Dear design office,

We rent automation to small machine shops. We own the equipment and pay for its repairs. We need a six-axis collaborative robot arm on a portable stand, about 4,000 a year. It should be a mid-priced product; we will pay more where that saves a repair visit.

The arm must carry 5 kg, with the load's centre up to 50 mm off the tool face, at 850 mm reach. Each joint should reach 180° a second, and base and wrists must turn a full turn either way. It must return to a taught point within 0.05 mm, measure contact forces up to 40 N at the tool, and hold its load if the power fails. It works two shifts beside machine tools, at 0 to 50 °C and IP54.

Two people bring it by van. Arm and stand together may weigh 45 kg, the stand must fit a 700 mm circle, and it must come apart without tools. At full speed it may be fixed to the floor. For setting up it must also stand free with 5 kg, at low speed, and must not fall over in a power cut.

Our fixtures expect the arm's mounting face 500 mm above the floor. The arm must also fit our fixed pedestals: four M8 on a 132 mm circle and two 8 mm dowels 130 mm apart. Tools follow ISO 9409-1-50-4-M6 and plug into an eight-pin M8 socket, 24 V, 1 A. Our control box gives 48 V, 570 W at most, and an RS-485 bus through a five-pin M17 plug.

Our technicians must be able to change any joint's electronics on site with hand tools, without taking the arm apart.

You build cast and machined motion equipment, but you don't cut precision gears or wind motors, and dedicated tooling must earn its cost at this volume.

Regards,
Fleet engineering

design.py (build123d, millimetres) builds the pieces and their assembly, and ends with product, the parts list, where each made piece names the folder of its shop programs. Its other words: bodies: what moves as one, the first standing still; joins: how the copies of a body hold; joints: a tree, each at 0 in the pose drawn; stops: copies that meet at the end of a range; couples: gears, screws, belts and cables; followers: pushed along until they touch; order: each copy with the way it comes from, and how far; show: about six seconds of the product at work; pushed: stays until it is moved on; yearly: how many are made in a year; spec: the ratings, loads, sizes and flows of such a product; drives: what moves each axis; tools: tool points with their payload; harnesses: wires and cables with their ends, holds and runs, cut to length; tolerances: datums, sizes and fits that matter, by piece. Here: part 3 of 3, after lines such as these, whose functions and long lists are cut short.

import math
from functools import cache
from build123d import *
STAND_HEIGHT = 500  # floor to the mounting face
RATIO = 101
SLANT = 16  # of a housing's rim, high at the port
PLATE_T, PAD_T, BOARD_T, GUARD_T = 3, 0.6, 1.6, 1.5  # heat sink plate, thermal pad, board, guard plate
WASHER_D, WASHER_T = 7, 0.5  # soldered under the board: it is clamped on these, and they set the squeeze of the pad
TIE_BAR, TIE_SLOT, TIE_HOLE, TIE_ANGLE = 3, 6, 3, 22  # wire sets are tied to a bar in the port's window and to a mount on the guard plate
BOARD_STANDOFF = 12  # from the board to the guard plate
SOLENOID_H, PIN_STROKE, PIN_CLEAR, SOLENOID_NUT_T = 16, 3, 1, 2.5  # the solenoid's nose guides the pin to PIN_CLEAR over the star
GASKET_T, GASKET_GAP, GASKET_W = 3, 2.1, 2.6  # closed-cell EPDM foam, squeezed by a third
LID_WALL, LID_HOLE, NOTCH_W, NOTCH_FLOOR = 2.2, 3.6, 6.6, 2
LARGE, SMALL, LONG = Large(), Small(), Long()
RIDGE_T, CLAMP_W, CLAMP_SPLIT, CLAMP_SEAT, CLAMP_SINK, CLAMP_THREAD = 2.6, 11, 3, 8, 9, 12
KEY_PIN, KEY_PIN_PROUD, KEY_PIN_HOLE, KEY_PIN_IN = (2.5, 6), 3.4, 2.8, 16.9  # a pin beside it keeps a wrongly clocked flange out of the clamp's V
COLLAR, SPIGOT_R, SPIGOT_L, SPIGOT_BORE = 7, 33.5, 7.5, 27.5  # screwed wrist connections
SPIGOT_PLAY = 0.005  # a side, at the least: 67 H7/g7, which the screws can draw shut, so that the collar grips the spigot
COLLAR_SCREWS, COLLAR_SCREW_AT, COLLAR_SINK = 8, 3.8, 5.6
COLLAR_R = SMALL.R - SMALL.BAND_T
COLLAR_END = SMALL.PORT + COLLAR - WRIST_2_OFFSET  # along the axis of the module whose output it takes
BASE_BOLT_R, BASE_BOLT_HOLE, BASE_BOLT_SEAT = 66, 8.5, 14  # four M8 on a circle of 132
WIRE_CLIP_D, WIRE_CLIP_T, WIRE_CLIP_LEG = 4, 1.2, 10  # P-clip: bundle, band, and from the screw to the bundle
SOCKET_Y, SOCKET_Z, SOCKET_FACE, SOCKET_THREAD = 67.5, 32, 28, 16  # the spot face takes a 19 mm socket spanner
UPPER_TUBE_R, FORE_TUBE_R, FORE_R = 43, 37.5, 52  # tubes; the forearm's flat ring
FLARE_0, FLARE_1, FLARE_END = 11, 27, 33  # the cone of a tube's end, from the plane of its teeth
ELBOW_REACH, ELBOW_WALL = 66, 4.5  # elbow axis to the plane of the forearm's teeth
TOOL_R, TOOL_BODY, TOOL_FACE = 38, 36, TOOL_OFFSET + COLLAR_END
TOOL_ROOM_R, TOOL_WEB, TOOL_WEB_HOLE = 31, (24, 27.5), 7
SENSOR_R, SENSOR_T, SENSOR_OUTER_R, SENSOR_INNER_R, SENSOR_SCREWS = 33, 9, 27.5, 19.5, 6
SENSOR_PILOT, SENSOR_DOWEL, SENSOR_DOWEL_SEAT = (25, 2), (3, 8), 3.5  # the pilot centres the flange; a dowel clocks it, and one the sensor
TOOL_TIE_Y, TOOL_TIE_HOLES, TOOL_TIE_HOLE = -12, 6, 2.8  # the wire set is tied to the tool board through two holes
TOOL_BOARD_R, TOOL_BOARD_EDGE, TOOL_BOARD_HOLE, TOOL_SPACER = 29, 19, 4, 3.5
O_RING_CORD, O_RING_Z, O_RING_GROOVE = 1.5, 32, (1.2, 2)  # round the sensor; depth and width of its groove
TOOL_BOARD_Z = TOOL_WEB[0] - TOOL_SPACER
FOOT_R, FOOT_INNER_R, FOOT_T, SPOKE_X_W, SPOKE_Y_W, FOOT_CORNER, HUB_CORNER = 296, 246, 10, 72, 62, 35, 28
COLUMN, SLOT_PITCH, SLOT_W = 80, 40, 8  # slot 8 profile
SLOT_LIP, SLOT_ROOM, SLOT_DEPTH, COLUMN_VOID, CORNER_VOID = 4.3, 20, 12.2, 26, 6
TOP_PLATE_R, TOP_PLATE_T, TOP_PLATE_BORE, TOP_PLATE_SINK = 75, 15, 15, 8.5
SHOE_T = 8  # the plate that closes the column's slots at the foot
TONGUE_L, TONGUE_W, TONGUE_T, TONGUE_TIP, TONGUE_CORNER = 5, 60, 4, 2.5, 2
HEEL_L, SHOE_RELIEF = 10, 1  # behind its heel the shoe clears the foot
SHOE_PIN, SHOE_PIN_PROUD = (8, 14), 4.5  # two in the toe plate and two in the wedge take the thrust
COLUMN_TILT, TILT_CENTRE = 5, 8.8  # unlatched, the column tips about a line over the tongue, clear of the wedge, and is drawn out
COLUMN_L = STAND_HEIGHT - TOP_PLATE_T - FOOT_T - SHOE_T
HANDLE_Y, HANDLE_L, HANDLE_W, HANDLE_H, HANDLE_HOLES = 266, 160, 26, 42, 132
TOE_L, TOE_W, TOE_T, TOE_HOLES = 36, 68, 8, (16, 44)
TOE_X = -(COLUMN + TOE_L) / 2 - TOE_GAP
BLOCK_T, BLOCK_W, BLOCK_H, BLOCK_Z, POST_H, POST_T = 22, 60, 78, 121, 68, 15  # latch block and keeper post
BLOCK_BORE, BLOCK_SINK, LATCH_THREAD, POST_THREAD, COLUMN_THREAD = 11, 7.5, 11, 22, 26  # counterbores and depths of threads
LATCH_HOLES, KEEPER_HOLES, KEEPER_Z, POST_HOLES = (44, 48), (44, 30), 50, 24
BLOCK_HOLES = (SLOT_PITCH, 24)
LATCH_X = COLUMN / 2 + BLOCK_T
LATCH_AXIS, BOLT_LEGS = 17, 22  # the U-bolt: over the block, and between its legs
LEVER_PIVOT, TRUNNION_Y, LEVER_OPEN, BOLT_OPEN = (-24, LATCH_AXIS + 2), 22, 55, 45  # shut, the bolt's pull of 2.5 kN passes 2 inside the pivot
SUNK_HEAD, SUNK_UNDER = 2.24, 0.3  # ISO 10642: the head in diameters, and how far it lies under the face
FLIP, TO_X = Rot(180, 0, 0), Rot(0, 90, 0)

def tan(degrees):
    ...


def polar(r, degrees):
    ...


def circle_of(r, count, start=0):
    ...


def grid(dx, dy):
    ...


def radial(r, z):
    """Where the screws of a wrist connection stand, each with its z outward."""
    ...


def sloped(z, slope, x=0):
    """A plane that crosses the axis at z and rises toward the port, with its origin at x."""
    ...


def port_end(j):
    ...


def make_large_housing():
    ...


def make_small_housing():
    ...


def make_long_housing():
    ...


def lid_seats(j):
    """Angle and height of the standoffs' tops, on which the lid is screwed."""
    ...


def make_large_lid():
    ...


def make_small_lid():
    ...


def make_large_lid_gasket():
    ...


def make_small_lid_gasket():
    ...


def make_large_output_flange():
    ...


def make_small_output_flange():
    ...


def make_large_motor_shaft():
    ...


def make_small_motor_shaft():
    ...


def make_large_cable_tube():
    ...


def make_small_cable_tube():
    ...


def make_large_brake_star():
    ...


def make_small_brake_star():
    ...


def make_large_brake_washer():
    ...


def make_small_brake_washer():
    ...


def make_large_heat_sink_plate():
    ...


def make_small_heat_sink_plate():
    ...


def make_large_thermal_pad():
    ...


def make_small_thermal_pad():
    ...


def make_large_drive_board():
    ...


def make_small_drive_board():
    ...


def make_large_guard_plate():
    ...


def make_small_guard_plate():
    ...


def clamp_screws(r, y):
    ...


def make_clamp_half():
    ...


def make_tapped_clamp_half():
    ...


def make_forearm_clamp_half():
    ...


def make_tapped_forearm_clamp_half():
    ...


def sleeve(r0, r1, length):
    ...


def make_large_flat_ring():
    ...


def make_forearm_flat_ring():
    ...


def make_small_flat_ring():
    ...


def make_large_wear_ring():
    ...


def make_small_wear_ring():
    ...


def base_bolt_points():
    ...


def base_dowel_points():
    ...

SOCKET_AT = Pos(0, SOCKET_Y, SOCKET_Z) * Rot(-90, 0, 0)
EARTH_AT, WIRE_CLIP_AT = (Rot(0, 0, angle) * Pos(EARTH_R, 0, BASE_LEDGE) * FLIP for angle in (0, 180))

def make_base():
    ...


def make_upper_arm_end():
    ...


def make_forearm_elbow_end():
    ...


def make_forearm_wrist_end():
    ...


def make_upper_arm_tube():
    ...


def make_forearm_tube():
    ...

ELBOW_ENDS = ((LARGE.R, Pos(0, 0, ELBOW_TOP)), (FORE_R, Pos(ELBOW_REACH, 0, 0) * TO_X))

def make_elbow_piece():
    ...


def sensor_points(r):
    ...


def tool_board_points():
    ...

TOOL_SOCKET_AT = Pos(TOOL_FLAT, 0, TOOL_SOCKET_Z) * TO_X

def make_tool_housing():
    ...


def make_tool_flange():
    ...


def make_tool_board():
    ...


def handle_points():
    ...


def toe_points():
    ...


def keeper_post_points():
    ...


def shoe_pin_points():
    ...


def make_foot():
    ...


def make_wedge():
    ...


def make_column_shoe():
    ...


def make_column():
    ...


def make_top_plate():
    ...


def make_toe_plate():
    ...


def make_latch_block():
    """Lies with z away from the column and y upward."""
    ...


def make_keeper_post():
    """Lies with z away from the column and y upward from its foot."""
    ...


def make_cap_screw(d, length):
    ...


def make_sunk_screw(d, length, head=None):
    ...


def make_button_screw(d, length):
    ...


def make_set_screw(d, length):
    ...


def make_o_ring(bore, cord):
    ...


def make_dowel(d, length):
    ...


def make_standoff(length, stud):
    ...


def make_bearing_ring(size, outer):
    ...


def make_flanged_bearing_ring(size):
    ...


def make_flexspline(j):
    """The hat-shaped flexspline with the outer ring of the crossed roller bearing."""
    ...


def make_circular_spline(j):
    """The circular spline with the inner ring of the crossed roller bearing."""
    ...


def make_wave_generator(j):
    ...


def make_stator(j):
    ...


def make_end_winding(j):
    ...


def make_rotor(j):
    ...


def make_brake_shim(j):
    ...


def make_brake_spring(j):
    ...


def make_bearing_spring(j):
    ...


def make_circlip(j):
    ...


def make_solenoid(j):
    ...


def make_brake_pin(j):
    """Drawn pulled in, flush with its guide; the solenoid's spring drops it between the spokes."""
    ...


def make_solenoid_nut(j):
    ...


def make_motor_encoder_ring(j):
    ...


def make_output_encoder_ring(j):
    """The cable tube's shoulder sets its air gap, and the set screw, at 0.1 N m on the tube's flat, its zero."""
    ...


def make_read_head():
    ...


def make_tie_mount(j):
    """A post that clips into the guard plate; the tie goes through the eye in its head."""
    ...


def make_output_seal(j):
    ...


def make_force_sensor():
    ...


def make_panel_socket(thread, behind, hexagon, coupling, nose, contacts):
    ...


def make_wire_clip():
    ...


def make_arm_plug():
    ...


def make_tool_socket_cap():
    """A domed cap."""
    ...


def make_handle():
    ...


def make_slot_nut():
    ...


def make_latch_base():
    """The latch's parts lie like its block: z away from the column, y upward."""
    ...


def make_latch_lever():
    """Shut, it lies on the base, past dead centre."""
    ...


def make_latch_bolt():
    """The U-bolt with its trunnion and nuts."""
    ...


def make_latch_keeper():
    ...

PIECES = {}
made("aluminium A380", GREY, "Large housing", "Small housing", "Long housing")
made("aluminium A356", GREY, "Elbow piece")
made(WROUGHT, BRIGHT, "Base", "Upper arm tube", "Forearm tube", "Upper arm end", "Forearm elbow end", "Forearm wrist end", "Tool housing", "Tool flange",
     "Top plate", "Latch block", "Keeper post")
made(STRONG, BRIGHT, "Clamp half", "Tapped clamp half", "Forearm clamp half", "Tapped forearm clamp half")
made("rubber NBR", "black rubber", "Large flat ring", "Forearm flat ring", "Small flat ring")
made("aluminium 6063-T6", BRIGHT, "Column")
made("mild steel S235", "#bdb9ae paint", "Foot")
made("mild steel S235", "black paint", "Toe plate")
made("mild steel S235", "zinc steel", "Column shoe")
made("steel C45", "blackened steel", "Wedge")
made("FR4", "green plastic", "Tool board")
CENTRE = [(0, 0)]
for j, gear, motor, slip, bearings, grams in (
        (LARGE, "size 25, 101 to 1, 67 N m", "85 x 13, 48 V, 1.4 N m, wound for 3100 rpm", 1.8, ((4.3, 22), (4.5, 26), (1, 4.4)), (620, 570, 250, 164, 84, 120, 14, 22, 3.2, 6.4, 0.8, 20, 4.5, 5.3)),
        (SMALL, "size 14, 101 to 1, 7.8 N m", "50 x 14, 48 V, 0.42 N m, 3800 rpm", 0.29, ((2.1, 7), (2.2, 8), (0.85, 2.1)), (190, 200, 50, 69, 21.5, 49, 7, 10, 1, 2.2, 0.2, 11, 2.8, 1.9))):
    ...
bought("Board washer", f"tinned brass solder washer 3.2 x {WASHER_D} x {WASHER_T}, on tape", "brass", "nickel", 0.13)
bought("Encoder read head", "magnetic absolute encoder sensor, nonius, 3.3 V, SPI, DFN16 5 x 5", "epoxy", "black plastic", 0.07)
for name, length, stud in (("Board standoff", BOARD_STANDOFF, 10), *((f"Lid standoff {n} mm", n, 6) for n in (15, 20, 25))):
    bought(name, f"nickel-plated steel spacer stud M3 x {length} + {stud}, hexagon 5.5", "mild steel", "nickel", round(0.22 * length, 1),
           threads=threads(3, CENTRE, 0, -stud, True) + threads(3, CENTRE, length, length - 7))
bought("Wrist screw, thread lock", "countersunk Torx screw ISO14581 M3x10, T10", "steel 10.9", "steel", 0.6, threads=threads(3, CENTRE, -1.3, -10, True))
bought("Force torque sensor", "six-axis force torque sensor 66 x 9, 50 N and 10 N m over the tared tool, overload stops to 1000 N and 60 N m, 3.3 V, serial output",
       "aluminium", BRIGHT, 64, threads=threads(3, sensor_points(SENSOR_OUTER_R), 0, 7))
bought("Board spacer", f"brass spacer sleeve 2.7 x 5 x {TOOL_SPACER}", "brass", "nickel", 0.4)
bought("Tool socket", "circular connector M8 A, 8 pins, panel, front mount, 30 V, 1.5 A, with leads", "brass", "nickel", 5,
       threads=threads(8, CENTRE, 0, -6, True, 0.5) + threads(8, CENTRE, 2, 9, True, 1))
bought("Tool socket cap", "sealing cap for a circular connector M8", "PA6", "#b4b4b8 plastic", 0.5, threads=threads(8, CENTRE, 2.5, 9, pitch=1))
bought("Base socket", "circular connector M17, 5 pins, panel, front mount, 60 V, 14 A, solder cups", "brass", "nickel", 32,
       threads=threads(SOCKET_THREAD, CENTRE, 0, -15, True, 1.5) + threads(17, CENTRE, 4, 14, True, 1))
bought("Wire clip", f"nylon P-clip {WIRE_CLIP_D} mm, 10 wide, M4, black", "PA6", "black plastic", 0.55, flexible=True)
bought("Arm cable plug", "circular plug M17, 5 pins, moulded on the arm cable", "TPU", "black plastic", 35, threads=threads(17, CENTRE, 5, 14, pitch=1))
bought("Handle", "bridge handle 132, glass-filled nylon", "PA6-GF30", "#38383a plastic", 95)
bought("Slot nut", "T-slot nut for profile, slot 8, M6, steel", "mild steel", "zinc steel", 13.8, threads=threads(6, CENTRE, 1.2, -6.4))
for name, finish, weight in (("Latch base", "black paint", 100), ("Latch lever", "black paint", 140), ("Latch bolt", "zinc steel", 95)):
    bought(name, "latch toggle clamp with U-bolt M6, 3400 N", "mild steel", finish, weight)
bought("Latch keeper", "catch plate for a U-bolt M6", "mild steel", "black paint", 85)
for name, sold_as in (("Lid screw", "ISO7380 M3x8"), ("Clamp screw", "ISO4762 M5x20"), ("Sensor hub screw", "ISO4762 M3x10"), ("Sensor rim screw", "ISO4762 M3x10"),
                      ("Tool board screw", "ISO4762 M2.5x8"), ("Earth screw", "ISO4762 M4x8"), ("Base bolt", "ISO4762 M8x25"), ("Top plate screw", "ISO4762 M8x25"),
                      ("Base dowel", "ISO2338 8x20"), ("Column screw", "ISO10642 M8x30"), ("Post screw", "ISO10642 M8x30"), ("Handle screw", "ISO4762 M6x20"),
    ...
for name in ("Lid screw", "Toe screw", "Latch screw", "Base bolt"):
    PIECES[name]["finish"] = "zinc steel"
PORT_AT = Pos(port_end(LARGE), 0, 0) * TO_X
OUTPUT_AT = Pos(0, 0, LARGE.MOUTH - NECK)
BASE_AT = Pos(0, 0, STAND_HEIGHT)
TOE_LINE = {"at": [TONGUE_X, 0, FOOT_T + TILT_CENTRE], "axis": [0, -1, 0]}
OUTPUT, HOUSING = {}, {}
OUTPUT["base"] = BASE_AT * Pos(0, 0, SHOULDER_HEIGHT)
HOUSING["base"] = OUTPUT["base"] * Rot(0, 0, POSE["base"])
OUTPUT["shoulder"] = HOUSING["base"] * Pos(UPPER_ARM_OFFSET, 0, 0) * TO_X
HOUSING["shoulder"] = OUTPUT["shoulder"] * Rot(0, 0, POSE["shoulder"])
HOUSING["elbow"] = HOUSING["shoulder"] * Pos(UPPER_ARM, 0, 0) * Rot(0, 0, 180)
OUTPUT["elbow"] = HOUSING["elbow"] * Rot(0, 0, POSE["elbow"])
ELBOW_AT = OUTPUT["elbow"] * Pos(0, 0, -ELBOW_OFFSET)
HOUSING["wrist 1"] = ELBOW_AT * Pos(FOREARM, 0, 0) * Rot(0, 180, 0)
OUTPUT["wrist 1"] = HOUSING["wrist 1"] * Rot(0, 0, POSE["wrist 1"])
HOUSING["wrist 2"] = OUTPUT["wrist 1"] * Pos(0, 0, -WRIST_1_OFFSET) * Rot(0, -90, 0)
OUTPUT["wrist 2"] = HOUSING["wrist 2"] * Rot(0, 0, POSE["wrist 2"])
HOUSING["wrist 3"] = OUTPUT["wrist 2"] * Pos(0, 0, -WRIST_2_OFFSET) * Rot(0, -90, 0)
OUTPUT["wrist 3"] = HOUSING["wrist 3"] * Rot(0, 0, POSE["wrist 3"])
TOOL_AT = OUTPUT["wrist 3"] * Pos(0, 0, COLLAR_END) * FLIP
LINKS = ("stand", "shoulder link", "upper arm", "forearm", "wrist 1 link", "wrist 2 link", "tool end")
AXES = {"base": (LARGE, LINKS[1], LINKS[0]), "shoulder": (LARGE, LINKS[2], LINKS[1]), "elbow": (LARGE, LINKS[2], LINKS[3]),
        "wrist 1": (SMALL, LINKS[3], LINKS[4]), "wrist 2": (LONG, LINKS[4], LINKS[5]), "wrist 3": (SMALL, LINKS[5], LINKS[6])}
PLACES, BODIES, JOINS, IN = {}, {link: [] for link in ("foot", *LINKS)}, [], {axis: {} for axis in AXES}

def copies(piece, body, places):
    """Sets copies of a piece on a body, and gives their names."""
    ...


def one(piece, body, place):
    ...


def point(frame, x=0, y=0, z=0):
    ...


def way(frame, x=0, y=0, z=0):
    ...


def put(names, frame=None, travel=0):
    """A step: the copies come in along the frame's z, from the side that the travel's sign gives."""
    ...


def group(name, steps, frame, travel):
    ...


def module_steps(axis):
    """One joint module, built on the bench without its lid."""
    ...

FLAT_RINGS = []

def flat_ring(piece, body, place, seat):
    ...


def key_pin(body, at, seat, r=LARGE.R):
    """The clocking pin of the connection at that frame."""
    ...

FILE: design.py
def clamp_steps(body, at, seat, turn=0, forearm=False):
    """A V-clamp on the connection at that frame, whose z points to the toothed flange."""
    r, size = (FORE_R, "forearm ") if forearm else (LARGE.R, "")
    at *= Rot(0, 0, turn)
    across = at * Rot(-90, 0, 0)
    tapped, plain = one(f"Tapped {size}clamp half", body, at * Rot(0, 0, 180)), one(f"{size}clamp half".capitalize(), body, at)
    flat_ring("Forearm flat ring" if forearm else "Large flat ring", body, at * Pos(0, 0, -LARGE.BAND_W / 2), seat)
    return [put(tapped, across, -70), put(plain, across, 70), put(copies("Clamp screw", body, [at * s for s in clamp_screws(r, CLAMP_SEAT)]), across, 60)]


def collar_steps(body, at, collar):
    """The radial screws of a wrist connection; the frame lies in the collar's end, with z toward the spigot's owner."""
    flat_ring("Small flat ring", body, at * Pos(0, 0, 0.1 - COLLAR), collar)
    return [put(one("Wrist screw, thread lock", body, at * s), at * s, 20) for s in radial(COLLAR_R - 0.15, -COLLAR_SCREW_AT)]


def stand_steps():
    body, floor = LINKS[0], Location()
    side = Plane((0, 0, 0), x_dir=(0, 1, 0), z_dir=(1, 0, 0)).location
    block, latch, keeper = Pos(COLUMN / 2, 0, BLOCK_Z) * side, Pos(LATCH_X, 0, BLOCK_Z) * side, Pos(LATCH_X, 0, KEEPER_Z) * side
    slots = [block * Pos(x, y, 0) for x, y in grid(*BLOCK_HOLES)]

    def on(piece, points, z, turn=floor, body=body):
        return copies(piece, body, [Pos(x, y, z) * turn for x, y in points])

    def on_foot(*words):
        return on(*words, body="foot")

    def latch_screws(body, at, holes):
        return put(copies("Latch screw", body, [at * Pos(x, y, 3) for x, y in grid(*holes)]), side, 60)

    dowels, pins = on("Base dowel", base_dowel_points(), STAND_HEIGHT - 12), on_foot("Shoe pin", shoe_pin_points(), FOOT_T + SHOE_PIN_PROUD - SHOE_PIN[1])
    JOINS.extend([dowel, "Top plate-1", "press"] for dowel in dowels)
    JOINS.extend([pin, "Foot-1", "press"] for pin in pins)
    JOINS.extend([pin, seat, "press"] for seat, pair in (("Toe plate-1", pins[:2]), ("Wedge-1", pins[2:])) for pin in pair)
    return [
        put(one("Foot", "foot", floor)),
        put(pins, floor, 20),
        put(on_foot("Toe plate", [(TOE_X, 0)], FOOT_T), floor, 20),
        put(on_foot("Toe screw", toe_points(), FOOT_T + TOE_T), floor, 30),
        put(on_foot("Wedge", CENTRE, FOOT_T), floor, 20),
        put(on_foot("Keeper post", [(LATCH_X - POST_T, 0)], FOOT_T, side), floor, 20),
        put(on_foot("Post screw", keeper_post_points(), SUNK_UNDER, FLIP), floor, -40),
        put(one("Latch keeper", "foot", keeper), side, 20),
        latch_screws("foot", keeper, KEEPER_HOLES),
        put(on_foot("Handle", [(0, HANDLE_Y), (0, -HANDLE_Y)], FOOT_T), floor, 20),
        put(on_foot("Handle screw", handle_points(), FOOT_T + 11), floor, 60),
        {"group": "column", "steps": [
            put(on("Column", CENTRE, FOOT_T + SHOE_T)),
            put(on("Column shoe", CENTRE, FOOT_T), floor, -20),
            put(on("Column screw", grid(SLOT_PITCH, SLOT_PITCH), FOOT_T + SHOE_RELIEF + SUNK_UNDER, FLIP), floor, -40),
            put(copies("Slot nut", body, [at * Pos(0, 0, -SLOT_LIP) for at in slots]), floor, COLUMN_L),
            put(one("Latch block", body, block), side, 40),
            put(copies("Block screw", body, [at * Pos(0, 0, BLOCK_T - BLOCK_SINK) for at in slots]), side, 40)]},
        {"put": ["@column"], "turn": {**TOE_LINE, "angle": COLUMN_TILT - 0.5}, "path": [[TONGUE_L + 0.5, 0, 0], [0, 0, 90]]},
        {"put": [one(piece, part, latch) for piece, part in (("Latch base", body), ("Latch lever", "latch lever"), ("Latch bolt", "latch bolt"))], "path": [[0, 0, -3], [40, 0, 0]]},
        latch_screws(body, latch, LATCH_HOLES),
        put(on("Top plate", CENTRE, STAND_HEIGHT - TOP_PLATE_T), floor, 20),
        put(on("Top plate screw", grid(SLOT_PITCH, SLOT_PITCH), STAND_HEIGHT - TOP_PLATE_SINK), floor, 40),
        put(dowels, floor, 20),
        *group("base", [put(one("Base", body, BASE_AT)), put(one("Base socket", body, BASE_AT * SOCKET_AT), SOCKET_AT, 30),
                        *(put(one(piece, body, BASE_AT * WIRE_CLIP_AT * Pos(0, 0, z)), floor, -90)
                          for piece, z in (("Wire clip", 0), ("Clip washer", 2 * WIRE_CLIP_T), ("Clip screw", 2 * WIRE_CLIP_T + 0.8))),
                        put(one("Earth screw", body, BASE_AT * EARTH_AT), floor, -90)], floor, 20),
        put(on("Base bolt", base_bolt_points(), STAND_HEIGHT + BASE_BOLT_SEAT), floor, 110)]


def tube_steps(body, tube, at, ends):
    """An arm tube with its two ends bonded in, in a jig that clocks them to each other."""
    name = one(tube, body, at * Pos(0, 0, FLARE_END))
    names = [one(piece, body, place) for piece, place in ends]
    JOINS.extend([end, name, "glue"] for end in names)
    return group(tube.lower(), [put(name)] + [put(end, place, -40) for end, (_, place) in zip(names, ends)], at, 30)


def tool_steps():
    body, t, web = LINKS[-1], TOOL_AT, TOOL_WEB[1]

    def on(piece, points, z):
        return copies(piece, body, [t * Pos(x, y, z) * FLIP for x, y in points])

    dowels = copies("Sensor dowel", body, [t * Pos(SENSOR_INNER_R, 0, web + SENSOR_T + SENSOR_DOWEL_SEAT) * FLIP, t * Pos(SENSOR_OUTER_R, 0, web - SENSOR_DOWEL_SEAT)])
    JOINS.extend([dowel, seat, "press"] for dowel, seat in zip(dowels, ("Tool flange-1", "Tool housing-1")))
    return [put(one("Tool flange", body, t * Pos(0, 0, web + SENSOR_T))),
            put(dowels[0], t, -10),
            put(one("Force torque sensor", body, t * Pos(0, 0, web)), t, -20),
            put(on("Sensor hub screw", sensor_points(SENSOR_INNER_R), web + 4), t, -20),
            # the O-ring is folded into its groove
            *group("tool housing", [put(one("Tool housing", body, t)), put(dowels[1], t, 20), {"put": on("Sensor O-ring", CENTRE, O_RING_Z), "in_place": "threaded"}], t, -20),
            put(on("Sensor rim screw", sensor_points(SENSOR_OUTER_R), TOOL_WEB[0]), t, -40),
            put(on("Board spacer", tool_board_points(), TOOL_WEB[0]), t, -30),
            put(on("Tool board", CENTRE, TOOL_BOARD_Z), t, -30),
            put(on("Tool board screw", tool_board_points(), TOOL_BOARD_Z - BOARD_T), t, -30),
            *(put(one(piece, body, t * TOOL_SOCKET_AT), t * TOOL_SOCKET_AT, 20) for piece in ("Tool socket", "Tool socket cap"))]


def lid_steps(axis):
    j, fixed, _ = AXES[axis]
    f = HOUSING[axis]
    cap = one(f"{j.NAME} lid", fixed, f)
    gasket = one(f"{j.NAME} lid gasket", fixed, f * sloped(j.RIM + GASKET_GAP, tan(SLANT), -0.3).location * Pos(0, 0, -GASKET_T))
    JOINS.append([gasket, cap, "glue"])  # self-adhesive
    screws = [f * Pos(*polar(j.POST_R, angle), z + NOTCH_FLOOR) for angle, z in lid_seats(j)]
    return [*group(f"{axis} lid", [put(cap), put(gasket, f, -20)], f, 50), put(copies("Lid screw", fixed, screws), f, 25)]


def arm_steps():
    def module(axis, frame, travel=30):
        return group(f"{axis} module", module_steps(axis), frame, travel)

    shoulder, elbow, forearm = HOUSING["shoulder"] * PORT_AT, HOUSING["elbow"] * PORT_AT, ELBOW_AT * ELBOW_ENDS[1][1]
    wrist = HOUSING["wrist 1"] * Pos(port_end(SMALL), 0, 0) * TO_X
    collar = Pos(0, 0, COLLAR_END)
    base_out, shoulder_out, elbow_out = (OUTPUT[axis] * OUTPUT_AT for axis in ("base", "shoulder", "elbow"))
    return [key_pin(LINKS[0], base_out, "Base-1"), *module("base", OUTPUT["base"]), *clamp_steps(LINKS[0], base_out, IN["base"]["wear ring"], 90),
            key_pin(LINKS[1], shoulder_out, IN["base"]["housing"]),
            *module("shoulder", OUTPUT["shoulder"]), *clamp_steps(LINKS[1], shoulder_out, IN["shoulder"]["wear ring"]), *lid_steps("base"),
            key_pin(LINKS[2], shoulder, IN["shoulder"]["housing"]),
            *tube_steps(LINKS[2], "Upper arm tube", shoulder, [("Upper arm end", shoulder), ("Upper arm end", elbow)]), *clamp_steps(LINKS[2], shoulder, "Upper arm end-1"),
            *group("elbow module", [*module_steps("elbow"), key_pin(LINKS[2], elbow, IN["elbow"]["housing"])], elbow, -30), *clamp_steps(LINKS[2], elbow, "Upper arm end-2"), *lid_steps("shoulder"),
            *group("elbow piece", [put(one("Elbow piece", LINKS[3], ELBOW_AT)), *(key_pin(LINKS[3], ELBOW_AT * at, "Elbow piece-1", r) for r, at in ELBOW_ENDS)], ELBOW_AT, -30),
            *clamp_steps(LINKS[3], elbow_out, IN["elbow"]["wear ring"]),
            *tube_steps(LINKS[3], "Forearm tube", forearm, [("Forearm elbow end", forearm), ("Forearm wrist end", wrist)]), *clamp_steps(LINKS[3], forearm, "Forearm elbow end-1", forearm=True),
            *module("wrist 1", wrist, -30), *collar_steps(LINKS[3], wrist, IN["wrist 1"]["housing"]), *lid_steps("elbow"),
            *module("wrist 2", OUTPUT["wrist 1"], -30), *collar_steps(LINKS[4], OUTPUT["wrist 1"] * collar, IN["wrist 2"]["housing"]), *lid_steps("wrist 1"),
            *module("wrist 3", OUTPUT["wrist 2"], -30), *collar_steps(LINKS[5], OUTPUT["wrist 2"] * collar, IN["wrist 3"]["housing"]), *lid_steps("wrist 2"),
            *group("tool end", tool_steps(), TOOL_AT, 30), *collar_steps(LINKS[6], OUTPUT["wrist 3"] * collar, "Tool housing-1"), *lid_steps("wrist 3"),
            {"put": FLAT_RINGS, "in_place": "opened"},  # closed rings: each waits on its link until the connection is shut, and is stretched over it
            put(one("Arm cable plug", LINKS[0], BASE_AT * SOCKET_AT), SOCKET_AT, 30)]


ORDER = stand_steps() + arm_steps()

# ================================================================ wiring but for the arm cable
# Rails: 48 V from the control box through the base socket, 4.2 A as a rule and limited there to 12 A, from board to board to the tool.
#   To the elbow it runs in AWG16 on XT30 plugs (15 A); from there, behind the 5 A fuse F1 of the elbow's board, in AWG20 and 22 on Nano-Fit plugs (6 A).
#   Each board makes 12 V, 0.6 A from it (gate driver, brake), and from that 3.3 V, 0.3 A (processors, encoders, bus, force sensor).
#   The tool board has a 1 A fuse, and a separate converter for the tool socket: off, 12 or 24 V, 1 A.
#   The three large boards are alike: J7 stays empty at base and shoulder, and J3 at the elbow.
# Each motor hangs by its own three leads on J5, the MOSFET bridge of its module's drive board: AWG14 on Mega-Fit (20 A), or AWG22 on Nano-Fit.
# Each brake solenoid hangs by its own two leads on J6, switched by Q7 and by the second channel's Q8; without power its pin drops.
# Both encoders of a module are read by heads on its board and need no cable. The output's ring has two, U6 and U9, one for each channel:
#   they stand opposite, so that their mean is free of the ring's runout.
# The force sensor hangs by its leads on J3 of the tool board, the tool socket on J4 and J5.
# Each wire set is of fine-stranded PTFE wire, and is tied or clipped at both ends. Along the two arm tubes its wires are twisted together.
#   Through base, shoulder and wrists the two power wires and the thin RS-485 pair lie loose side by side, with a slack loop under the lid,
#   so that a full turn twists them by no more than 900 (AWG16) and 1550 (AWG22) degrees a metre.
# The stop button is on the pendant: the control box slows the arm with its motors, and then cuts the 48 V, so that the pins drop.
# The control box also takes up the braking energy. Protective earth ends on the base.
HARNESSES = []
MOTOR_AMPS = {"Large": 14, "Small": 2.3}  # holding 109 and 12 N m; the peaks of 150 and 28 N m take 19 and 5.4 A
BUS_WIRE, FINE_WIRE = "AWG26 PTFE flex twisted pair", "AWG28 PTFE"

# the wire set into each board: AWG and greatest lasting amps of its power pair, free length between its breakouts, and its plus at both ends
WIRE_SETS = {"base": (16, 12, 420, "+48V"), "shoulder": (16, 12, 400, "+48V"), "elbow": (16, 9, 365, "+48V"), "wrist 1": (20, 3.2, 565, "+48V_FUSED>+48V"),
             "wrist 2": (22, 2.3, 265, "+48V"), "wrist 3": (22, 1.5, 250, "+48V"), "tool": (22, 0.6, 235, "+48V>+48V_IN")}
SLACK_LOOP = ((90, 0.2), (130, 0.8), (165, 1), (200, 1), (235, 1), (270, 0.9), (295, 0.5))  # angle from the tie mount, share of the radius
# free lengths in a module, by the plug that they end in
FREE = {"Large": {"J1": 36, "J2": 31, "J3": 31, "J4": 45, "J5": 87, "J6": 38, "J7": 35}, "Small": {"J1": 24, "J2": 27, "J3": 24, "J4": 32, "J5": 57, "J6": 27}}


def lead_end(copy, frame, at, out, pitch):
    return {"on": copy, "by": "lead", "at": point(frame, *at), "out": way(frame, *out), "row": way(frame, y=1), "pitch": pitch}


def socket_end(copy, frame, behind, cups, by):
    """Where the wires leave a round socket's contacts."""
    x, y = (sum(values) / len(cups) for values in zip(*cups))
    return {"on": copy, "by": by, "at": point(frame, x, y, -behind), "out": way(frame, z=-1), "pins": {str(k): point(frame, *cup, -behind) for k, cup in enumerate(cups, 1)}}


def tube_side(axis, outlet="J3", loop=SLACK_LOOP, **words):
    """One side of a wire set, where it leaves a cable tube: its plugs, its breakout, its two branches and the trunk's way."""
    j, f = AXES[axis][0], HOUSING[axis]
    arch, top = f * Rot(0, 0, TIE_ANGLE), j.GUARD + GUARD_T + j.TIE_H + j.BUNDLE_R
    slack = [point(arch, *polar(share * j.LOOP_R, angle), top - j.LOOP_DROP) for angle, share in loop] or [point(arch, 0.3 * j.TIE_R, 0, top - 0.3 * j.TIE_R)]
    return ([{"board": IN[axis]["drive board"], "ref": ref, **words} for ref in (outlet, "J4")],
            {"tie": IN[axis]["mount"], "at": point(arch, j.TIE_R, 0, top), "along": way(arch, x=1), **words}, [[FREE[j.NAME][ref]] for ref in (outlet, "J4")],
            [*slack, point(f, z=j.TUBE_1), point(f), point(f, z=j.TUBE_0 + 2)])


def port_side(axis, **words):
    """The same where it comes in by a side port."""
    j, f = AXES[axis][0], HOUSING[axis]
    power, bus = (FREE[j.NAME][ref] for ref in ("J1", "J2"))
    loops = ((45, -12, 51), (47, -19, 38)) if j is LARGE else ((29, -8, 38), (29, -14, 32))
    bar = math.degrees(math.asin(j.TIE_Y / (j.R - j.WALL / 2)))
    return ([{"board": IN[axis]["drive board"], "ref": ref, **words} for ref in ("J1", "J2")],
            {"tie": IN[axis]["housing"], "at": point(f, *polar(j.R - j.WALL - j.BUNDLE_R, bar), j.WINDOW[2] - TIE_SLOT / 4), "along": way(f, z=-1), **words},
            [[power, point(f, *loops[0])], [bus, point(f, *loops[1])]], [])


def wire_set(into, after, start, end, between=(), **trunk):
    """The red and black power pair and the white and black bus pair from one board to the next."""
    (size, amps, length, plus), (a_ends, a_hold, a_branches, a_way), (b_ends, b_hold, b_branches, b_way) = WIRE_SETS[into], start, end
    HARNESSES.append({
        "name": f"Wire set to the {into}", "after": after, "ends": dict(zip(("power out", "bus out", "power in", "bus in"), a_ends + b_ends)), "holds": {"a": a_hold, "b": b_hold},
        "runs": [["power out", *a_branches[0], "a"], {"via": ["bus out", *a_branches[1], "a"], "cover": "twisted"},
                 {"via": ["a", length, *a_way, *between, *b_way[::-1], "b"], **trunk},
                 ["power in", *b_branches[0], "b"], {"via": ["bus in", *b_branches[1], "b"], "cover": "twisted"}],
        "wires": [["GND", "power out.1", "power in.1", f"AWG{size} PTFE flex black", amps], [plus, "power out.2", "power in.2", f"AWG{size} PTFE flex red", amps],
                  ["BUS_A", "bus out.1", "bus in.1", f"{BUS_WIRE} white", 0.05], ["BUS_B", "bus out.2", "bus in.2", f"{BUS_WIRE} black", 0.05]]})
    return HARNESSES[-1]


def module_leads(axis):
    """The motor's leads are dressed up the wall, clear of the brake star."""
    j, f, part = AXES[axis][0], HOUSING[axis], IN[axis]
    size, pitch, plug, top = (14, 2.5, 37, 64) if j is LARGE else (22, 1.5, 26, 41)
    low, wall = j.STACK_1 + 0.45 * j.WINDING, j.R - j.WALL - 3.3
    bends = ((wall, low), (wall, top), (plug, top))
    HARNESSES.append({
        "name": f"Motor leads of the {axis}", "after": f"@{axis} board",
        "ends": {"motor": lead_end(part["winding"], f, (j.WINDING_R, 0, low), (1, 0, 0), pitch), "board": {"board": part["drive board"], "ref": "J5"}},
        "runs": [{"via": ["motor", FREE[j.NAME]["J5"], *(point(f, x, 0, z) for x, z in bends), "board"], "dressed": True}],
        "wires": [[f"PHASE_{phase}", f"motor.{k}", f"board.{k}", f"AWG{size} PTFE {colour}", MOTOR_AMPS[j.NAME]] for k, (phase, colour) in enumerate(zip("UVW", ("yellow", "blue", "brown")), 1)]})
    coil = f * Rot(0, 0, j.PIN_ANGLE) * Pos(j.PIN_R, 0, j.PLATE + PLATE_T + SOLENOID_H)
    HARNESSES.append({
        "name": f"Brake leads of the {axis}", "after": f"@{axis} board",
        "ends": {"coil": lead_end(part["solenoid"], coil, (0, 0, 0), (0, 0, 1), 1.25), "board": {"board": part["drive board"], "ref": "J6"}},
        "runs": [["coil", FREE[j.NAME]["J6"], "board"]],
        "wires": [["+12V_SAFE", "coil.1", "board.1", f"{FINE_WIRE} red", 0.13], ["BRAKE", "coil.2", "board.2", f"{FINE_WIRE} black", 0.13]]})


def base_wiring():
    """The socket's five contacts: the return, 48 V, the bus pair and protective earth."""
    socket, cups = BASE_AT * SOCKET_AT, circle_of(SOCKET_THREAD / 4, 5)
    power, bus, earth = (socket_end("Base socket-1", socket, 15, some, "solder") for some in (cups[:2], cups[2:4], cups[4:]))
    breakout = {"by": "Wire clip-1", "at": point(BASE_AT * WIRE_CLIP_AT, -WIRE_CLIP_LEG, 0, WIRE_CLIP_D / 2 + WIRE_CLIP_T), "along": [0, -1, 0]}  # keeps the twist off the solder cups
    harness = wire_set("base", "Earth screw-1", ([power, bus], breakout, [[85], [85]], [point(BASE_AT, -22, -30, 56), point(BASE_AT, 2, -16, 48), point(BASE_AT, z=68)]), tube_side("base", after="@base module"))
    harness["ends"].update({"earth pin": earth, "earth": {"on": "Earth screw-1", "by": "ring M4", "at": point(BASE_AT * EARTH_AT), "out": [-0.5, 0.866, 0], "row": [0, 0, -1]}})
    harness["runs"].append(["earth pin", 85, "earth"])
    harness["wires"].append(["PE", "earth pin.1", "earth.1", "AWG16 PTFE green-yellow"])
    HARNESSES.append({  # it goes on to the control box
        "name": "Arm cable",
        "ends": {"arm": {"on": "Base socket-1", "drawn": "Arm cable plug-1", "by": "M17 5", "at": point(socket, z=46), "out": [0, 1, 0]},
                 "box": {"by": "open", "at": [390, 690, 5], "out": [-0.6, -0.8, 0]}},
        "runs": [["arm", 980, [25, 175, 480], [90, 240, 320], [150, 500, 20], "box"]],
        "cables": [{"kind": "5x1.5 screened robot cable", "d": 9, "from": "arm", "to": "box", "cores": [
            [net, str(k), str(k), colour, amps] for k, (net, colour, amps) in enumerate((
                ("GND", "black", 12), ("+48V", "red", 12), ("BUS_A", "white 0.25 mm2", 0.05), ("BUS_B", "brown 0.25 mm2", 0.05), ("PE", "green-yellow", 0)), 1)]}]})


def tool_wiring():
    def plug(ref):
        return {"board": "Tool board-1", "ref": ref}

    breakout = {"tie": "Tool board-1", "at": point(TOOL_AT, 0, -TOOL_TIE_Y, TOOL_BOARD_Z - BOARD_T - SMALL.BUNDLE_R), "along": way(TOOL_AT, y=1)}
    branches = [[42, point(TOOL_AT, -5, 20, 10), point(TOOL_AT, -10, 18, 4)], [38, point(TOOL_AT, 5, 19, 12), point(TOOL_AT, 10, 17, 7)]]
    wire_set("tool", "Tool socket-1", tube_side("wrist 3", after="@tool end"), ([plug("J1"), plug("J2")], breakout, branches, []))
    sensor = (("+3V3", "red"), ("GND", "black"), ("SENSOR_TX", "yellow"), ("SENSOR_RX", "green"))
    socket = list(zip("AI2 AI3 DI1 DI0 +24V DO1 DO0 GND".split(), "white brown green yellow grey pink blue red".split()))  # colours of DIN 47100
    inputs, outputs = (socket_end("Tool socket-1", TOOL_AT * TOOL_SOCKET_AT, 6, circle_of(2, 8, 202.5)[k:k + 4], "lead") for k in (0, 4))  # its plugs pass its hole
    for name, end, ref, cores, amps, run in (
            ("Force sensor leads", lead_end("Force torque sensor-1", TOOL_AT, (2.6, 0, TOOL_WEB[1] + 0.5), (0, 0, -1), 1), "J3", sensor, 0.05,
             [30, point(TOOL_AT, z=TOOL_BOARD_Z), point(TOOL_AT, -5, -4, 11)]),
            ("Tool input leads", inputs, "J4", socket[:4], 0.05, [26, point(TOOL_AT, 22, -5, 12), point(TOOL_AT, 18, -9, 8)]),
            ("Tool output leads", outputs, "J5", socket[4:], 1, [25, point(TOOL_AT, 22, 2, 12), point(TOOL_AT, 17, 2, 8)])):
        HARNESSES.append({"name": name, "after": "Tool socket-1", "ends": {"unit": end, "board": plug(ref)}, "runs": [["unit", *run, "board"]],
                          "wires": [[net, f"unit.{k}", f"board.{k}", f"{FINE_WIRE} {colour}", amps] for k, (net, colour) in enumerate(cores, 1)]})


for axis in AXES:
    module_leads(axis)
base_wiring()
wire_set("shoulder", "@shoulder module", port_side("base"), tube_side("shoulder"))
wire_set("elbow", "@shoulder module", port_side("shoulder"), port_side("elbow", after="@elbow module"), [point(HOUSING[axis], 100) for axis in ("shoulder", "elbow")], cover="twisted")
wire_set("wrist 1", "@wrist 1 module", tube_side("elbow", "J7", loop=()), port_side("wrist 1"), [point(ELBOW_AT, 18, 0, 18), point(ELBOW_AT, ELBOW_REACH), point(HOUSING["wrist 1"], 70)],
         cover="twisted")
wire_set("wrist 2", "@wrist 2 module", tube_side("wrist 1"), port_side("wrist 2"))
wire_set("wrist 3", "@wrist 3 module", tube_side("wrist 2"), port_side("wrist 3"))
tool_wiring()


# ================================================================ the product
def placed(piece, shape):
    return [place * shape for place in PLACES[piece]]


if __name__ == "__main__":
    assembly = Compound(children=[
        *placed("Base dowel", make_dowel(8, 20)),  # Base dowel
        *placed("Foot", make_foot()),  # Foot
        *placed("Toe plate", make_toe_plate()),  # Toe plate
        *placed("Wedge", make_wedge()),  # Wedge
        *placed("Toe screw", make_button_screw(6, 16)),  # Toe screw
        *placed("Keeper post", make_keeper_post()),  # Keeper post
        *placed("Post screw", make_sunk_screw(8, 30)),  # Post screw
        *placed("Shoe pin", make_dowel(*SHOE_PIN)),  # Shoe pin
        *placed("Column", make_column()),  # Column
        *placed("Column shoe", make_column_shoe()),  # Column shoe
        *placed("Column screw", make_sunk_screw(8, 30)),  # Column screw
        *placed("Slot nut", make_slot_nut()),  # Slot nut
        *placed("Latch block", make_latch_block()),  # Latch block
        *placed("Block screw", make_cap_screw(6, 25)),  # Block screw
        *placed("Latch keeper", make_latch_keeper()),  # Latch keeper
        *placed("Latch base", make_latch_base()),  # Latch base
        *placed("Latch lever", make_latch_lever()),  # Latch lever
        *placed("Latch bolt", make_latch_bolt()),  # Latch bolt
        *placed("Latch screw", make_button_screw(5, 12)),  # Latch screw
        *placed("Handle", make_handle()),  # Handle
        *placed("Handle screw", make_cap_screw(6, 20)),  # Handle screw
        *placed("Top plate", make_top_plate()),  # Top plate
        *placed("Top plate screw", make_cap_screw(8, 25)),  # Top plate screw
        *placed("Base", make_base()),  # Base
        *placed("Base socket", make_panel_socket(SOCKET_THREAD, 15, 19, 17, 14, 5)),  # Base socket
        *placed("Wire clip", make_wire_clip()),  # Wire clip
        *placed("Clip washer", sleeve(2.15, 4.5, 0.8)),  # Clip washer
        *placed("Clip screw", make_button_screw(4, 10)),  # Clip screw
        *placed("Earth screw", make_cap_screw(4, 8)),  # Earth screw
        *placed("Base bolt", make_cap_screw(8, 25)),  # Base bolt
        *placed("Large housing", make_large_housing()),  # Large housing
        *placed("Large end winding", make_end_winding(LARGE)),  # Large end winding
        *placed("Encoder read head", make_read_head()),  # Encoder read head
        *placed("Large tie mount", make_tie_mount(LARGE)),  # Large tie mount
        *placed("Large stator", make_stator(LARGE)),  # Large stator
        *placed("Large middle bearing outer ring", make_bearing_ring(LARGE.MIDDLE, outer=True)),  # Large middle bearing outer ring
        *placed("Large middle bearing inner ring", make_bearing_ring(LARGE.MIDDLE, outer=False)),  # Large middle bearing inner ring
        *placed("Large motor shaft", make_large_motor_shaft()),  # Large motor shaft
        *placed("Large rotor", make_rotor(LARGE)),  # Large rotor
        *placed("Large flexspline", make_flexspline(LARGE)),  # Large flexspline
        *placed("Large circular spline", make_circular_spline(LARGE)),  # Large circular spline
        *placed("Large wave generator", make_wave_generator(LARGE)),  # Large wave generator
        *placed("Large gear screw", make_cap_screw(4, 30)),  # Large gear screw
        *placed("Large output seal", make_output_seal(LARGE)),  # Large output seal
        *placed("Large front bearing outer ring", make_bearing_ring(LARGE.FRONT, outer=True)),  # Large front bearing outer ring
        *placed("Large front bearing inner ring", make_bearing_ring(LARGE.FRONT, outer=False)),  # Large front bearing inner ring
        *placed("Large output flange", make_large_output_flange()),  # Large output flange
        *placed("Large cable tube", make_large_cable_tube()),  # Large cable tube
        *placed("Large bearing spring", make_bearing_spring(LARGE)),  # Large bearing spring
        *placed("Large flange screw, thread lock", make_cap_screw(4, 12)),  # Large flange screw, thread lock
        *placed("Large brake star", make_large_brake_star()),  # Large brake star
        *placed("Large brake shim", make_brake_shim(LARGE)),  # Large brake shim
        *placed("Large brake spring", make_brake_spring(LARGE)),  # Large brake spring
        *placed("Large brake washer", make_large_brake_washer()),  # Large brake washer
        *placed("Large brake solenoid", make_solenoid(LARGE)),  # Large brake solenoid
        *placed("Large brake pin", make_brake_pin(LARGE)),  # Large brake pin
        *placed("Large solenoid nut", make_solenoid_nut(LARGE)),  # Large solenoid nut
        *placed("Brake plate screw", make_sunk_screw(3, 8)),  # Brake plate screw
        *placed("Large circlip", make_circlip(LARGE)),  # Large circlip
        *placed("Large motor encoder ring", make_motor_encoder_ring(LARGE)),  # Large motor encoder ring
        *placed("Large heat sink plate", make_large_heat_sink_plate()),  # Large heat sink plate
        *placed("Large thermal pad", make_large_thermal_pad()),  # Large thermal pad
        *placed("Board washer", sleeve(1.6, WASHER_D / 2, WASHER_T)),  # Board washer
        *placed("Large drive board", make_large_drive_board()),  # Large drive board
        *placed("Board standoff", make_standoff(BOARD_STANDOFF, 10)),  # Board standoff
        *placed("Large output encoder ring", make_output_encoder_ring(LARGE)),  # Large output encoder ring
        *placed("Encoder set screw, thread lock", make_set_screw(3, 3)),  # Encoder set screw, thread lock
        *placed("Large guard plate", make_large_guard_plate()),  # Large guard plate
        *placed("Large rear bearing outer ring", make_flanged_bearing_ring(LARGE.REAR)),  # Large rear bearing outer ring
        *placed("Large rear bearing inner ring", make_bearing_ring(LARGE.REAR, outer=False)),  # Large rear bearing inner ring
        *placed("Lid standoff 25 mm", make_standoff(25, 6)),  # Lid standoff 25 mm
        *placed("Lid standoff 20 mm", make_standoff(20, 6)),  # Lid standoff 20 mm
        *placed("Large wear ring", make_large_wear_ring()),  # Large wear ring
        *placed("Tapped clamp half", make_tapped_clamp_half()),  # Tapped clamp half
        *placed("Clamp half", make_clamp_half()),  # Clamp half
        *placed("Large flat ring", make_large_flat_ring()),  # Large flat ring
        *placed("Clamp screw", make_cap_screw(5, 20)),  # Clamp screw
        *placed("Key pin", make_dowel(*KEY_PIN)),  # Key pin
        *placed("Large lid", make_large_lid()),  # Large lid
        *placed("Large lid gasket", make_large_lid_gasket()),  # Large lid gasket
        *placed("Lid screw", make_button_screw(3, 8)),  # Lid screw
        *placed("Upper arm tube", make_upper_arm_tube()),  # Upper arm tube
        *placed("Upper arm end", make_upper_arm_end()),  # Upper arm end
        *placed("Elbow piece", make_elbow_piece()),  # Elbow piece
        *placed("Forearm tube", make_forearm_tube()),  # Forearm tube
        *placed("Forearm elbow end", make_forearm_elbow_end()),  # Forearm elbow end
        *placed("Forearm wrist end", make_forearm_wrist_end()),  # Forearm wrist end
        *placed("Tapped forearm clamp half", make_tapped_forearm_clamp_half()),  # Tapped forearm clamp half
        *placed("Forearm clamp half", make_forearm_clamp_half()),  # Forearm clamp half
        *placed("Forearm flat ring", make_forearm_flat_ring()),  # Forearm flat ring
        *placed("Small housing", make_small_housing()),  # Small housing
        *placed("Small end winding", make_end_winding(SMALL)),  # Small end winding
        *placed("Small tie mount", make_tie_mount(SMALL)),  # Small tie mount
        *placed("Small stator", make_stator(SMALL)),  # Small stator
        *placed("Small middle bearing outer ring", make_bearing_ring(SMALL.MIDDLE, outer=True)),  # Small middle bearing outer ring
        *placed("Small middle bearing inner ring", make_bearing_ring(SMALL.MIDDLE, outer=False)),  # Small middle bearing inner ring
        *placed("Small motor shaft", make_small_motor_shaft()),  # Small motor shaft
        *placed("Small rotor", make_rotor(SMALL)),  # Small rotor
        *placed("Small flexspline", make_flexspline(SMALL)),  # Small flexspline
        *placed("Small circular spline", make_circular_spline(SMALL)),  # Small circular spline
        *placed("Small wave generator", make_wave_generator(SMALL)),  # Small wave generator
        *placed("Small gear screw", make_cap_screw(3, 20)),  # Small gear screw
        *placed("Small output seal", make_output_seal(SMALL)),  # Small output seal
        *placed("Small front bearing outer ring", make_bearing_ring(SMALL.FRONT, outer=True)),  # Small front bearing outer ring
        *placed("Small front bearing inner ring", make_bearing_ring(SMALL.FRONT, outer=False)),  # Small front bearing inner ring
        *placed("Small output flange", make_small_output_flange()),  # Small output flange
        *placed("Small cable tube", make_small_cable_tube()),  # Small cable tube
        *placed("Small bearing spring", make_bearing_spring(SMALL)),  # Small bearing spring
        *placed("Small flange screw, thread lock", make_cap_screw(3, 10)),  # Small flange screw, thread lock
        *placed("Small brake star", make_small_brake_star()),  # Small brake star
        *placed("Small brake shim", make_brake_shim(SMALL)),  # Small brake shim
        *placed("Small brake spring", make_brake_spring(SMALL)),  # Small brake spring
        *placed("Small brake washer", make_small_brake_washer()),  # Small brake washer
        *placed("Small brake solenoid", make_solenoid(SMALL)),  # Small brake solenoid
        *placed("Small brake pin", make_brake_pin(SMALL)),  # Small brake pin
        *placed("Small solenoid nut", make_solenoid_nut(SMALL)),  # Small solenoid nut
        *placed("Small circlip", make_circlip(SMALL)),  # Small circlip
        *placed("Small motor encoder ring", make_motor_encoder_ring(SMALL)),  # Small motor encoder ring
        *placed("Small heat sink plate", make_small_heat_sink_plate()),  # Small heat sink plate
        *placed("Small thermal pad", make_small_thermal_pad()),  # Small thermal pad
        *placed("Small drive board", make_small_drive_board()),  # Small drive board
        *placed("Small output encoder ring", make_output_encoder_ring(SMALL)),  # Small output encoder ring
        *placed("Small guard plate", make_small_guard_plate()),  # Small guard plate
        *placed("Small rear bearing outer ring", make_flanged_bearing_ring(SMALL.REAR)),  # Small rear bearing outer ring
        *placed("Small rear bearing inner ring", make_bearing_ring(SMALL.REAR, outer=False)),  # Small rear bearing inner ring
        *placed("Lid standoff 15 mm", make_standoff(15, 6)),  # Lid standoff 15 mm
        *placed("Small wear ring", make_small_wear_ring()),  # Small wear ring
        *placed("Small flat ring", make_small_flat_ring()),  # Small flat ring
        *placed("Wrist screw, thread lock", make_sunk_screw(3, 10, head=5.5)),  # Wrist screw, thread lock
        *placed("Long housing", make_long_housing()),  # Long housing
        *placed("Small lid", make_small_lid()),  # Small lid
        *placed("Small lid gasket", make_small_lid_gasket()),  # Small lid gasket
        *placed("Tool flange", make_tool_flange()),  # Tool flange
        *placed("Force torque sensor", make_force_sensor()),  # Force torque sensor
        *placed("Sensor dowel", make_dowel(*SENSOR_DOWEL)),  # Sensor dowel
        *placed("Sensor hub screw", make_cap_screw(3, 10)),  # Sensor hub screw
        *placed("Tool housing", make_tool_housing()),  # Tool housing
        *placed("Sensor O-ring", make_o_ring(2 * SENSOR_R, O_RING_CORD)),  # Sensor O-ring
        *placed("Sensor rim screw", make_cap_screw(3, 10)),  # Sensor rim screw
        *placed("Board spacer", sleeve(1.35, 2.5, TOOL_SPACER)),  # Board spacer
        *placed("Tool board", make_tool_board()),  # Tool board
        *placed("Tool board screw", make_cap_screw(2.5, 8)),  # Tool board screw
        *placed("Tool socket", make_panel_socket(8, 6, 10, 8, 9, 8)),  # Tool socket
        *placed("Tool socket cap", make_tool_socket_cap()),  # Tool socket cap
        *placed("Arm cable plug", make_arm_plug()),  # Arm cable plug
    ])

# The stand parts without tools: the lever opens, the U-bolt swings off its keeper, and the column tips off its wedge and out from under the toe plate.
JOINTS = [{"name": "column", "type": "hinge", "on": "foot", "moves": LINKS[0], **TOE_LINE, "range": [0, COLUMN_TILT],
           "after": {"latch lever": LEVER_OPEN}, "holds_by": ["Latch bolt-1", "Latch keeper-1"]},
          {"name": "latch lever", "type": "hinge", "on": LINKS[0], "moves": "latch lever", "at": [LATCH_X + LEVER_PIVOT[1], 0, BLOCK_Z + LEVER_PIVOT[0]], "axis": [0, 1, 0],
           "range": [0, LEVER_OPEN], "holds_by": ["Latch base-1", "Latch lever-1"]},
          {"name": "latch bolt", "type": "hinge", "on": "latch lever", "moves": "latch bolt", "at": [LATCH_X + LATCH_AXIS, 0, BLOCK_Z + TRUNNION_Y], "axis": [0, -1, 0],
           "range": [0, BOLT_OPEN]}]
STOPS = [{"joint": "column", "at": 0, "between": ["Column shoe-1", "Wedge-1"]}, {"joint": "column", "at": COLUMN_TILT, "between": ["Column shoe-1", "Toe plate-1"]},
         {"joint": "latch lever", "at": 0, "between": ["Latch lever-1", "Latch base-1"]}]
COUPLES, DRIVES = [], []
for number, (axis, (j, fixed, output)) in enumerate(AXES.items()):
    f, part = HOUSING[axis], IN[axis]
    line = {"at": point(f), "axis": way(f, z=1)}
    # A brake pin is held up by its coil and dropped by the solenoid's own spring
    JOINTS += [{"name": axis, "type": "hinge", "on": LINKS[number], "moves": LINKS[number + 1], **line, "range": [-360, 360]},
               {"name": f"{axis} rotor", "type": "hinge", "on": fixed, "moves": f"{axis} rotor", **line},
               {"name": f"{axis} slip clutch", "type": "hinge", "on": f"{axis} rotor", "moves": f"{axis} brake star", **line, "holds_by": [part["brake washer"], part["star"]]},
               {"name": f"{axis} brake", "type": "slide", "on": fixed, "moves": f"{axis} brake pin", "at": point(f, *polar(j.PIN_R, j.PIN_ANGLE), j.PLATE),
                "axis": way(f, z=-1), "range": [0, PIN_STROKE], "holds_by": [part["solenoid"], part["pin"]]}]
    STOPS += [{"joint": f"{axis} brake", "at": at, "between": [part["pin"], part["solenoid"]]} for at in (0, PIN_STROKE)]
    COUPLES.append({"follows": f"{axis} rotor", "drive": axis, "ratio": RATIO if fixed == LINKS[number] else -RATIO,
                    "between": [part["wave generator"], part["circular spline" if fixed == LINKS[number] else "flexspline"]], "unit": True})
    # Stretched out with 5 kg the shoulder holds 106 N m; wrist 1 holds 10.3 N m with the load's centre 50 off the flange, and further out takes less load.
    DRIVES.append({"joint": axis, "by": [part["stator"], part["rotor"]], "rated": 67 if j is LARGE else 7.8, "peak": 150 if j is LARGE else 28, "speed": 180, "brake": True})

HOVER, PICK = ({"shoulder": shoulder, "elbow": elbow, "wrist 1": shoulder + elbow} for shoulder, elbow in ((-110, 75), (-127, 60)))  # the tool points down

product = {
    "name": "Six-axis collaborative robot arm, 5 kg, on a portable stand",
    "yearly": 4000,
    "pieces": PIECES,
    "bodies": BODIES,
    "joins": JOINS,
    "joints": JOINTS,
    "stops": STOPS,
    "couples": COUPLES,
    "followers": [{"joint": "latch bolt", "between": ["Latch bolt-1", "Latch keeper-1"], "pushed": True}],  # as the lever opens, the bow slides down the keeper's plate
    "drives": DRIVES,
    # Full load, reach and speed need the foot screwed down by its two M10 holes. Until that is confirmed under its safety password, the control box
    # holds base, shoulder and elbow to 15 degrees a second with 5 kg within 600 of the column, or to 45 with an empty flange, and the base axis to 30 N m:
    # a stop on the brakes then rocks the free stand by less than 1 degree.
    "tools": [{"on": "Tool flange-1", "at": point(TOOL_AT, z=TOOL_FACE), "payload_kg": 5}],
    # The wedge is set with the column standing plumb, and then reamed with the foot; so is the toe plate. Each is made with its holes to size
    "tolerances": {"together": [["Foot", "Toe plate"], ["Foot", "Wedge"]],
                   **{piece: {"features": [{"at": [SPIGOT_R - SPIGOT_PLAY, 0, z - COLLAR_SCREW_AT], "size": "h7"}]}
                      for piece, z in (("Small output flange", COLLAR_END), ("Forearm wrist end", 0))}},
    "harnesses": HARNESSES,
    "order": ORDER,
    "show": [{"move": {"shoulder": -70, "elbow": 75}, "seconds": 1.3},
             {"move": {"base": 50, **HOVER, "wrist 2": 90, "wrist 3": -180}, "seconds": 1.5},
             {"move": PICK, "seconds": 0.5},
             {"move": HOVER, "seconds": 0.5},
             {"move": {"base": -110, "wrist 3": 180}, "seconds": 3},
             {"move": PICK, "seconds": 0.5},
             {"move": HOVER, "seconds": 0.5}],
    "spec": {"grams": 36800, "volts": 48, "watts": 570, "ip": 54, "celsius": [0, 50], "mates": [["Tool flange-1", "PCD 50"], ["Base-1", "PCD 132"]]},
}
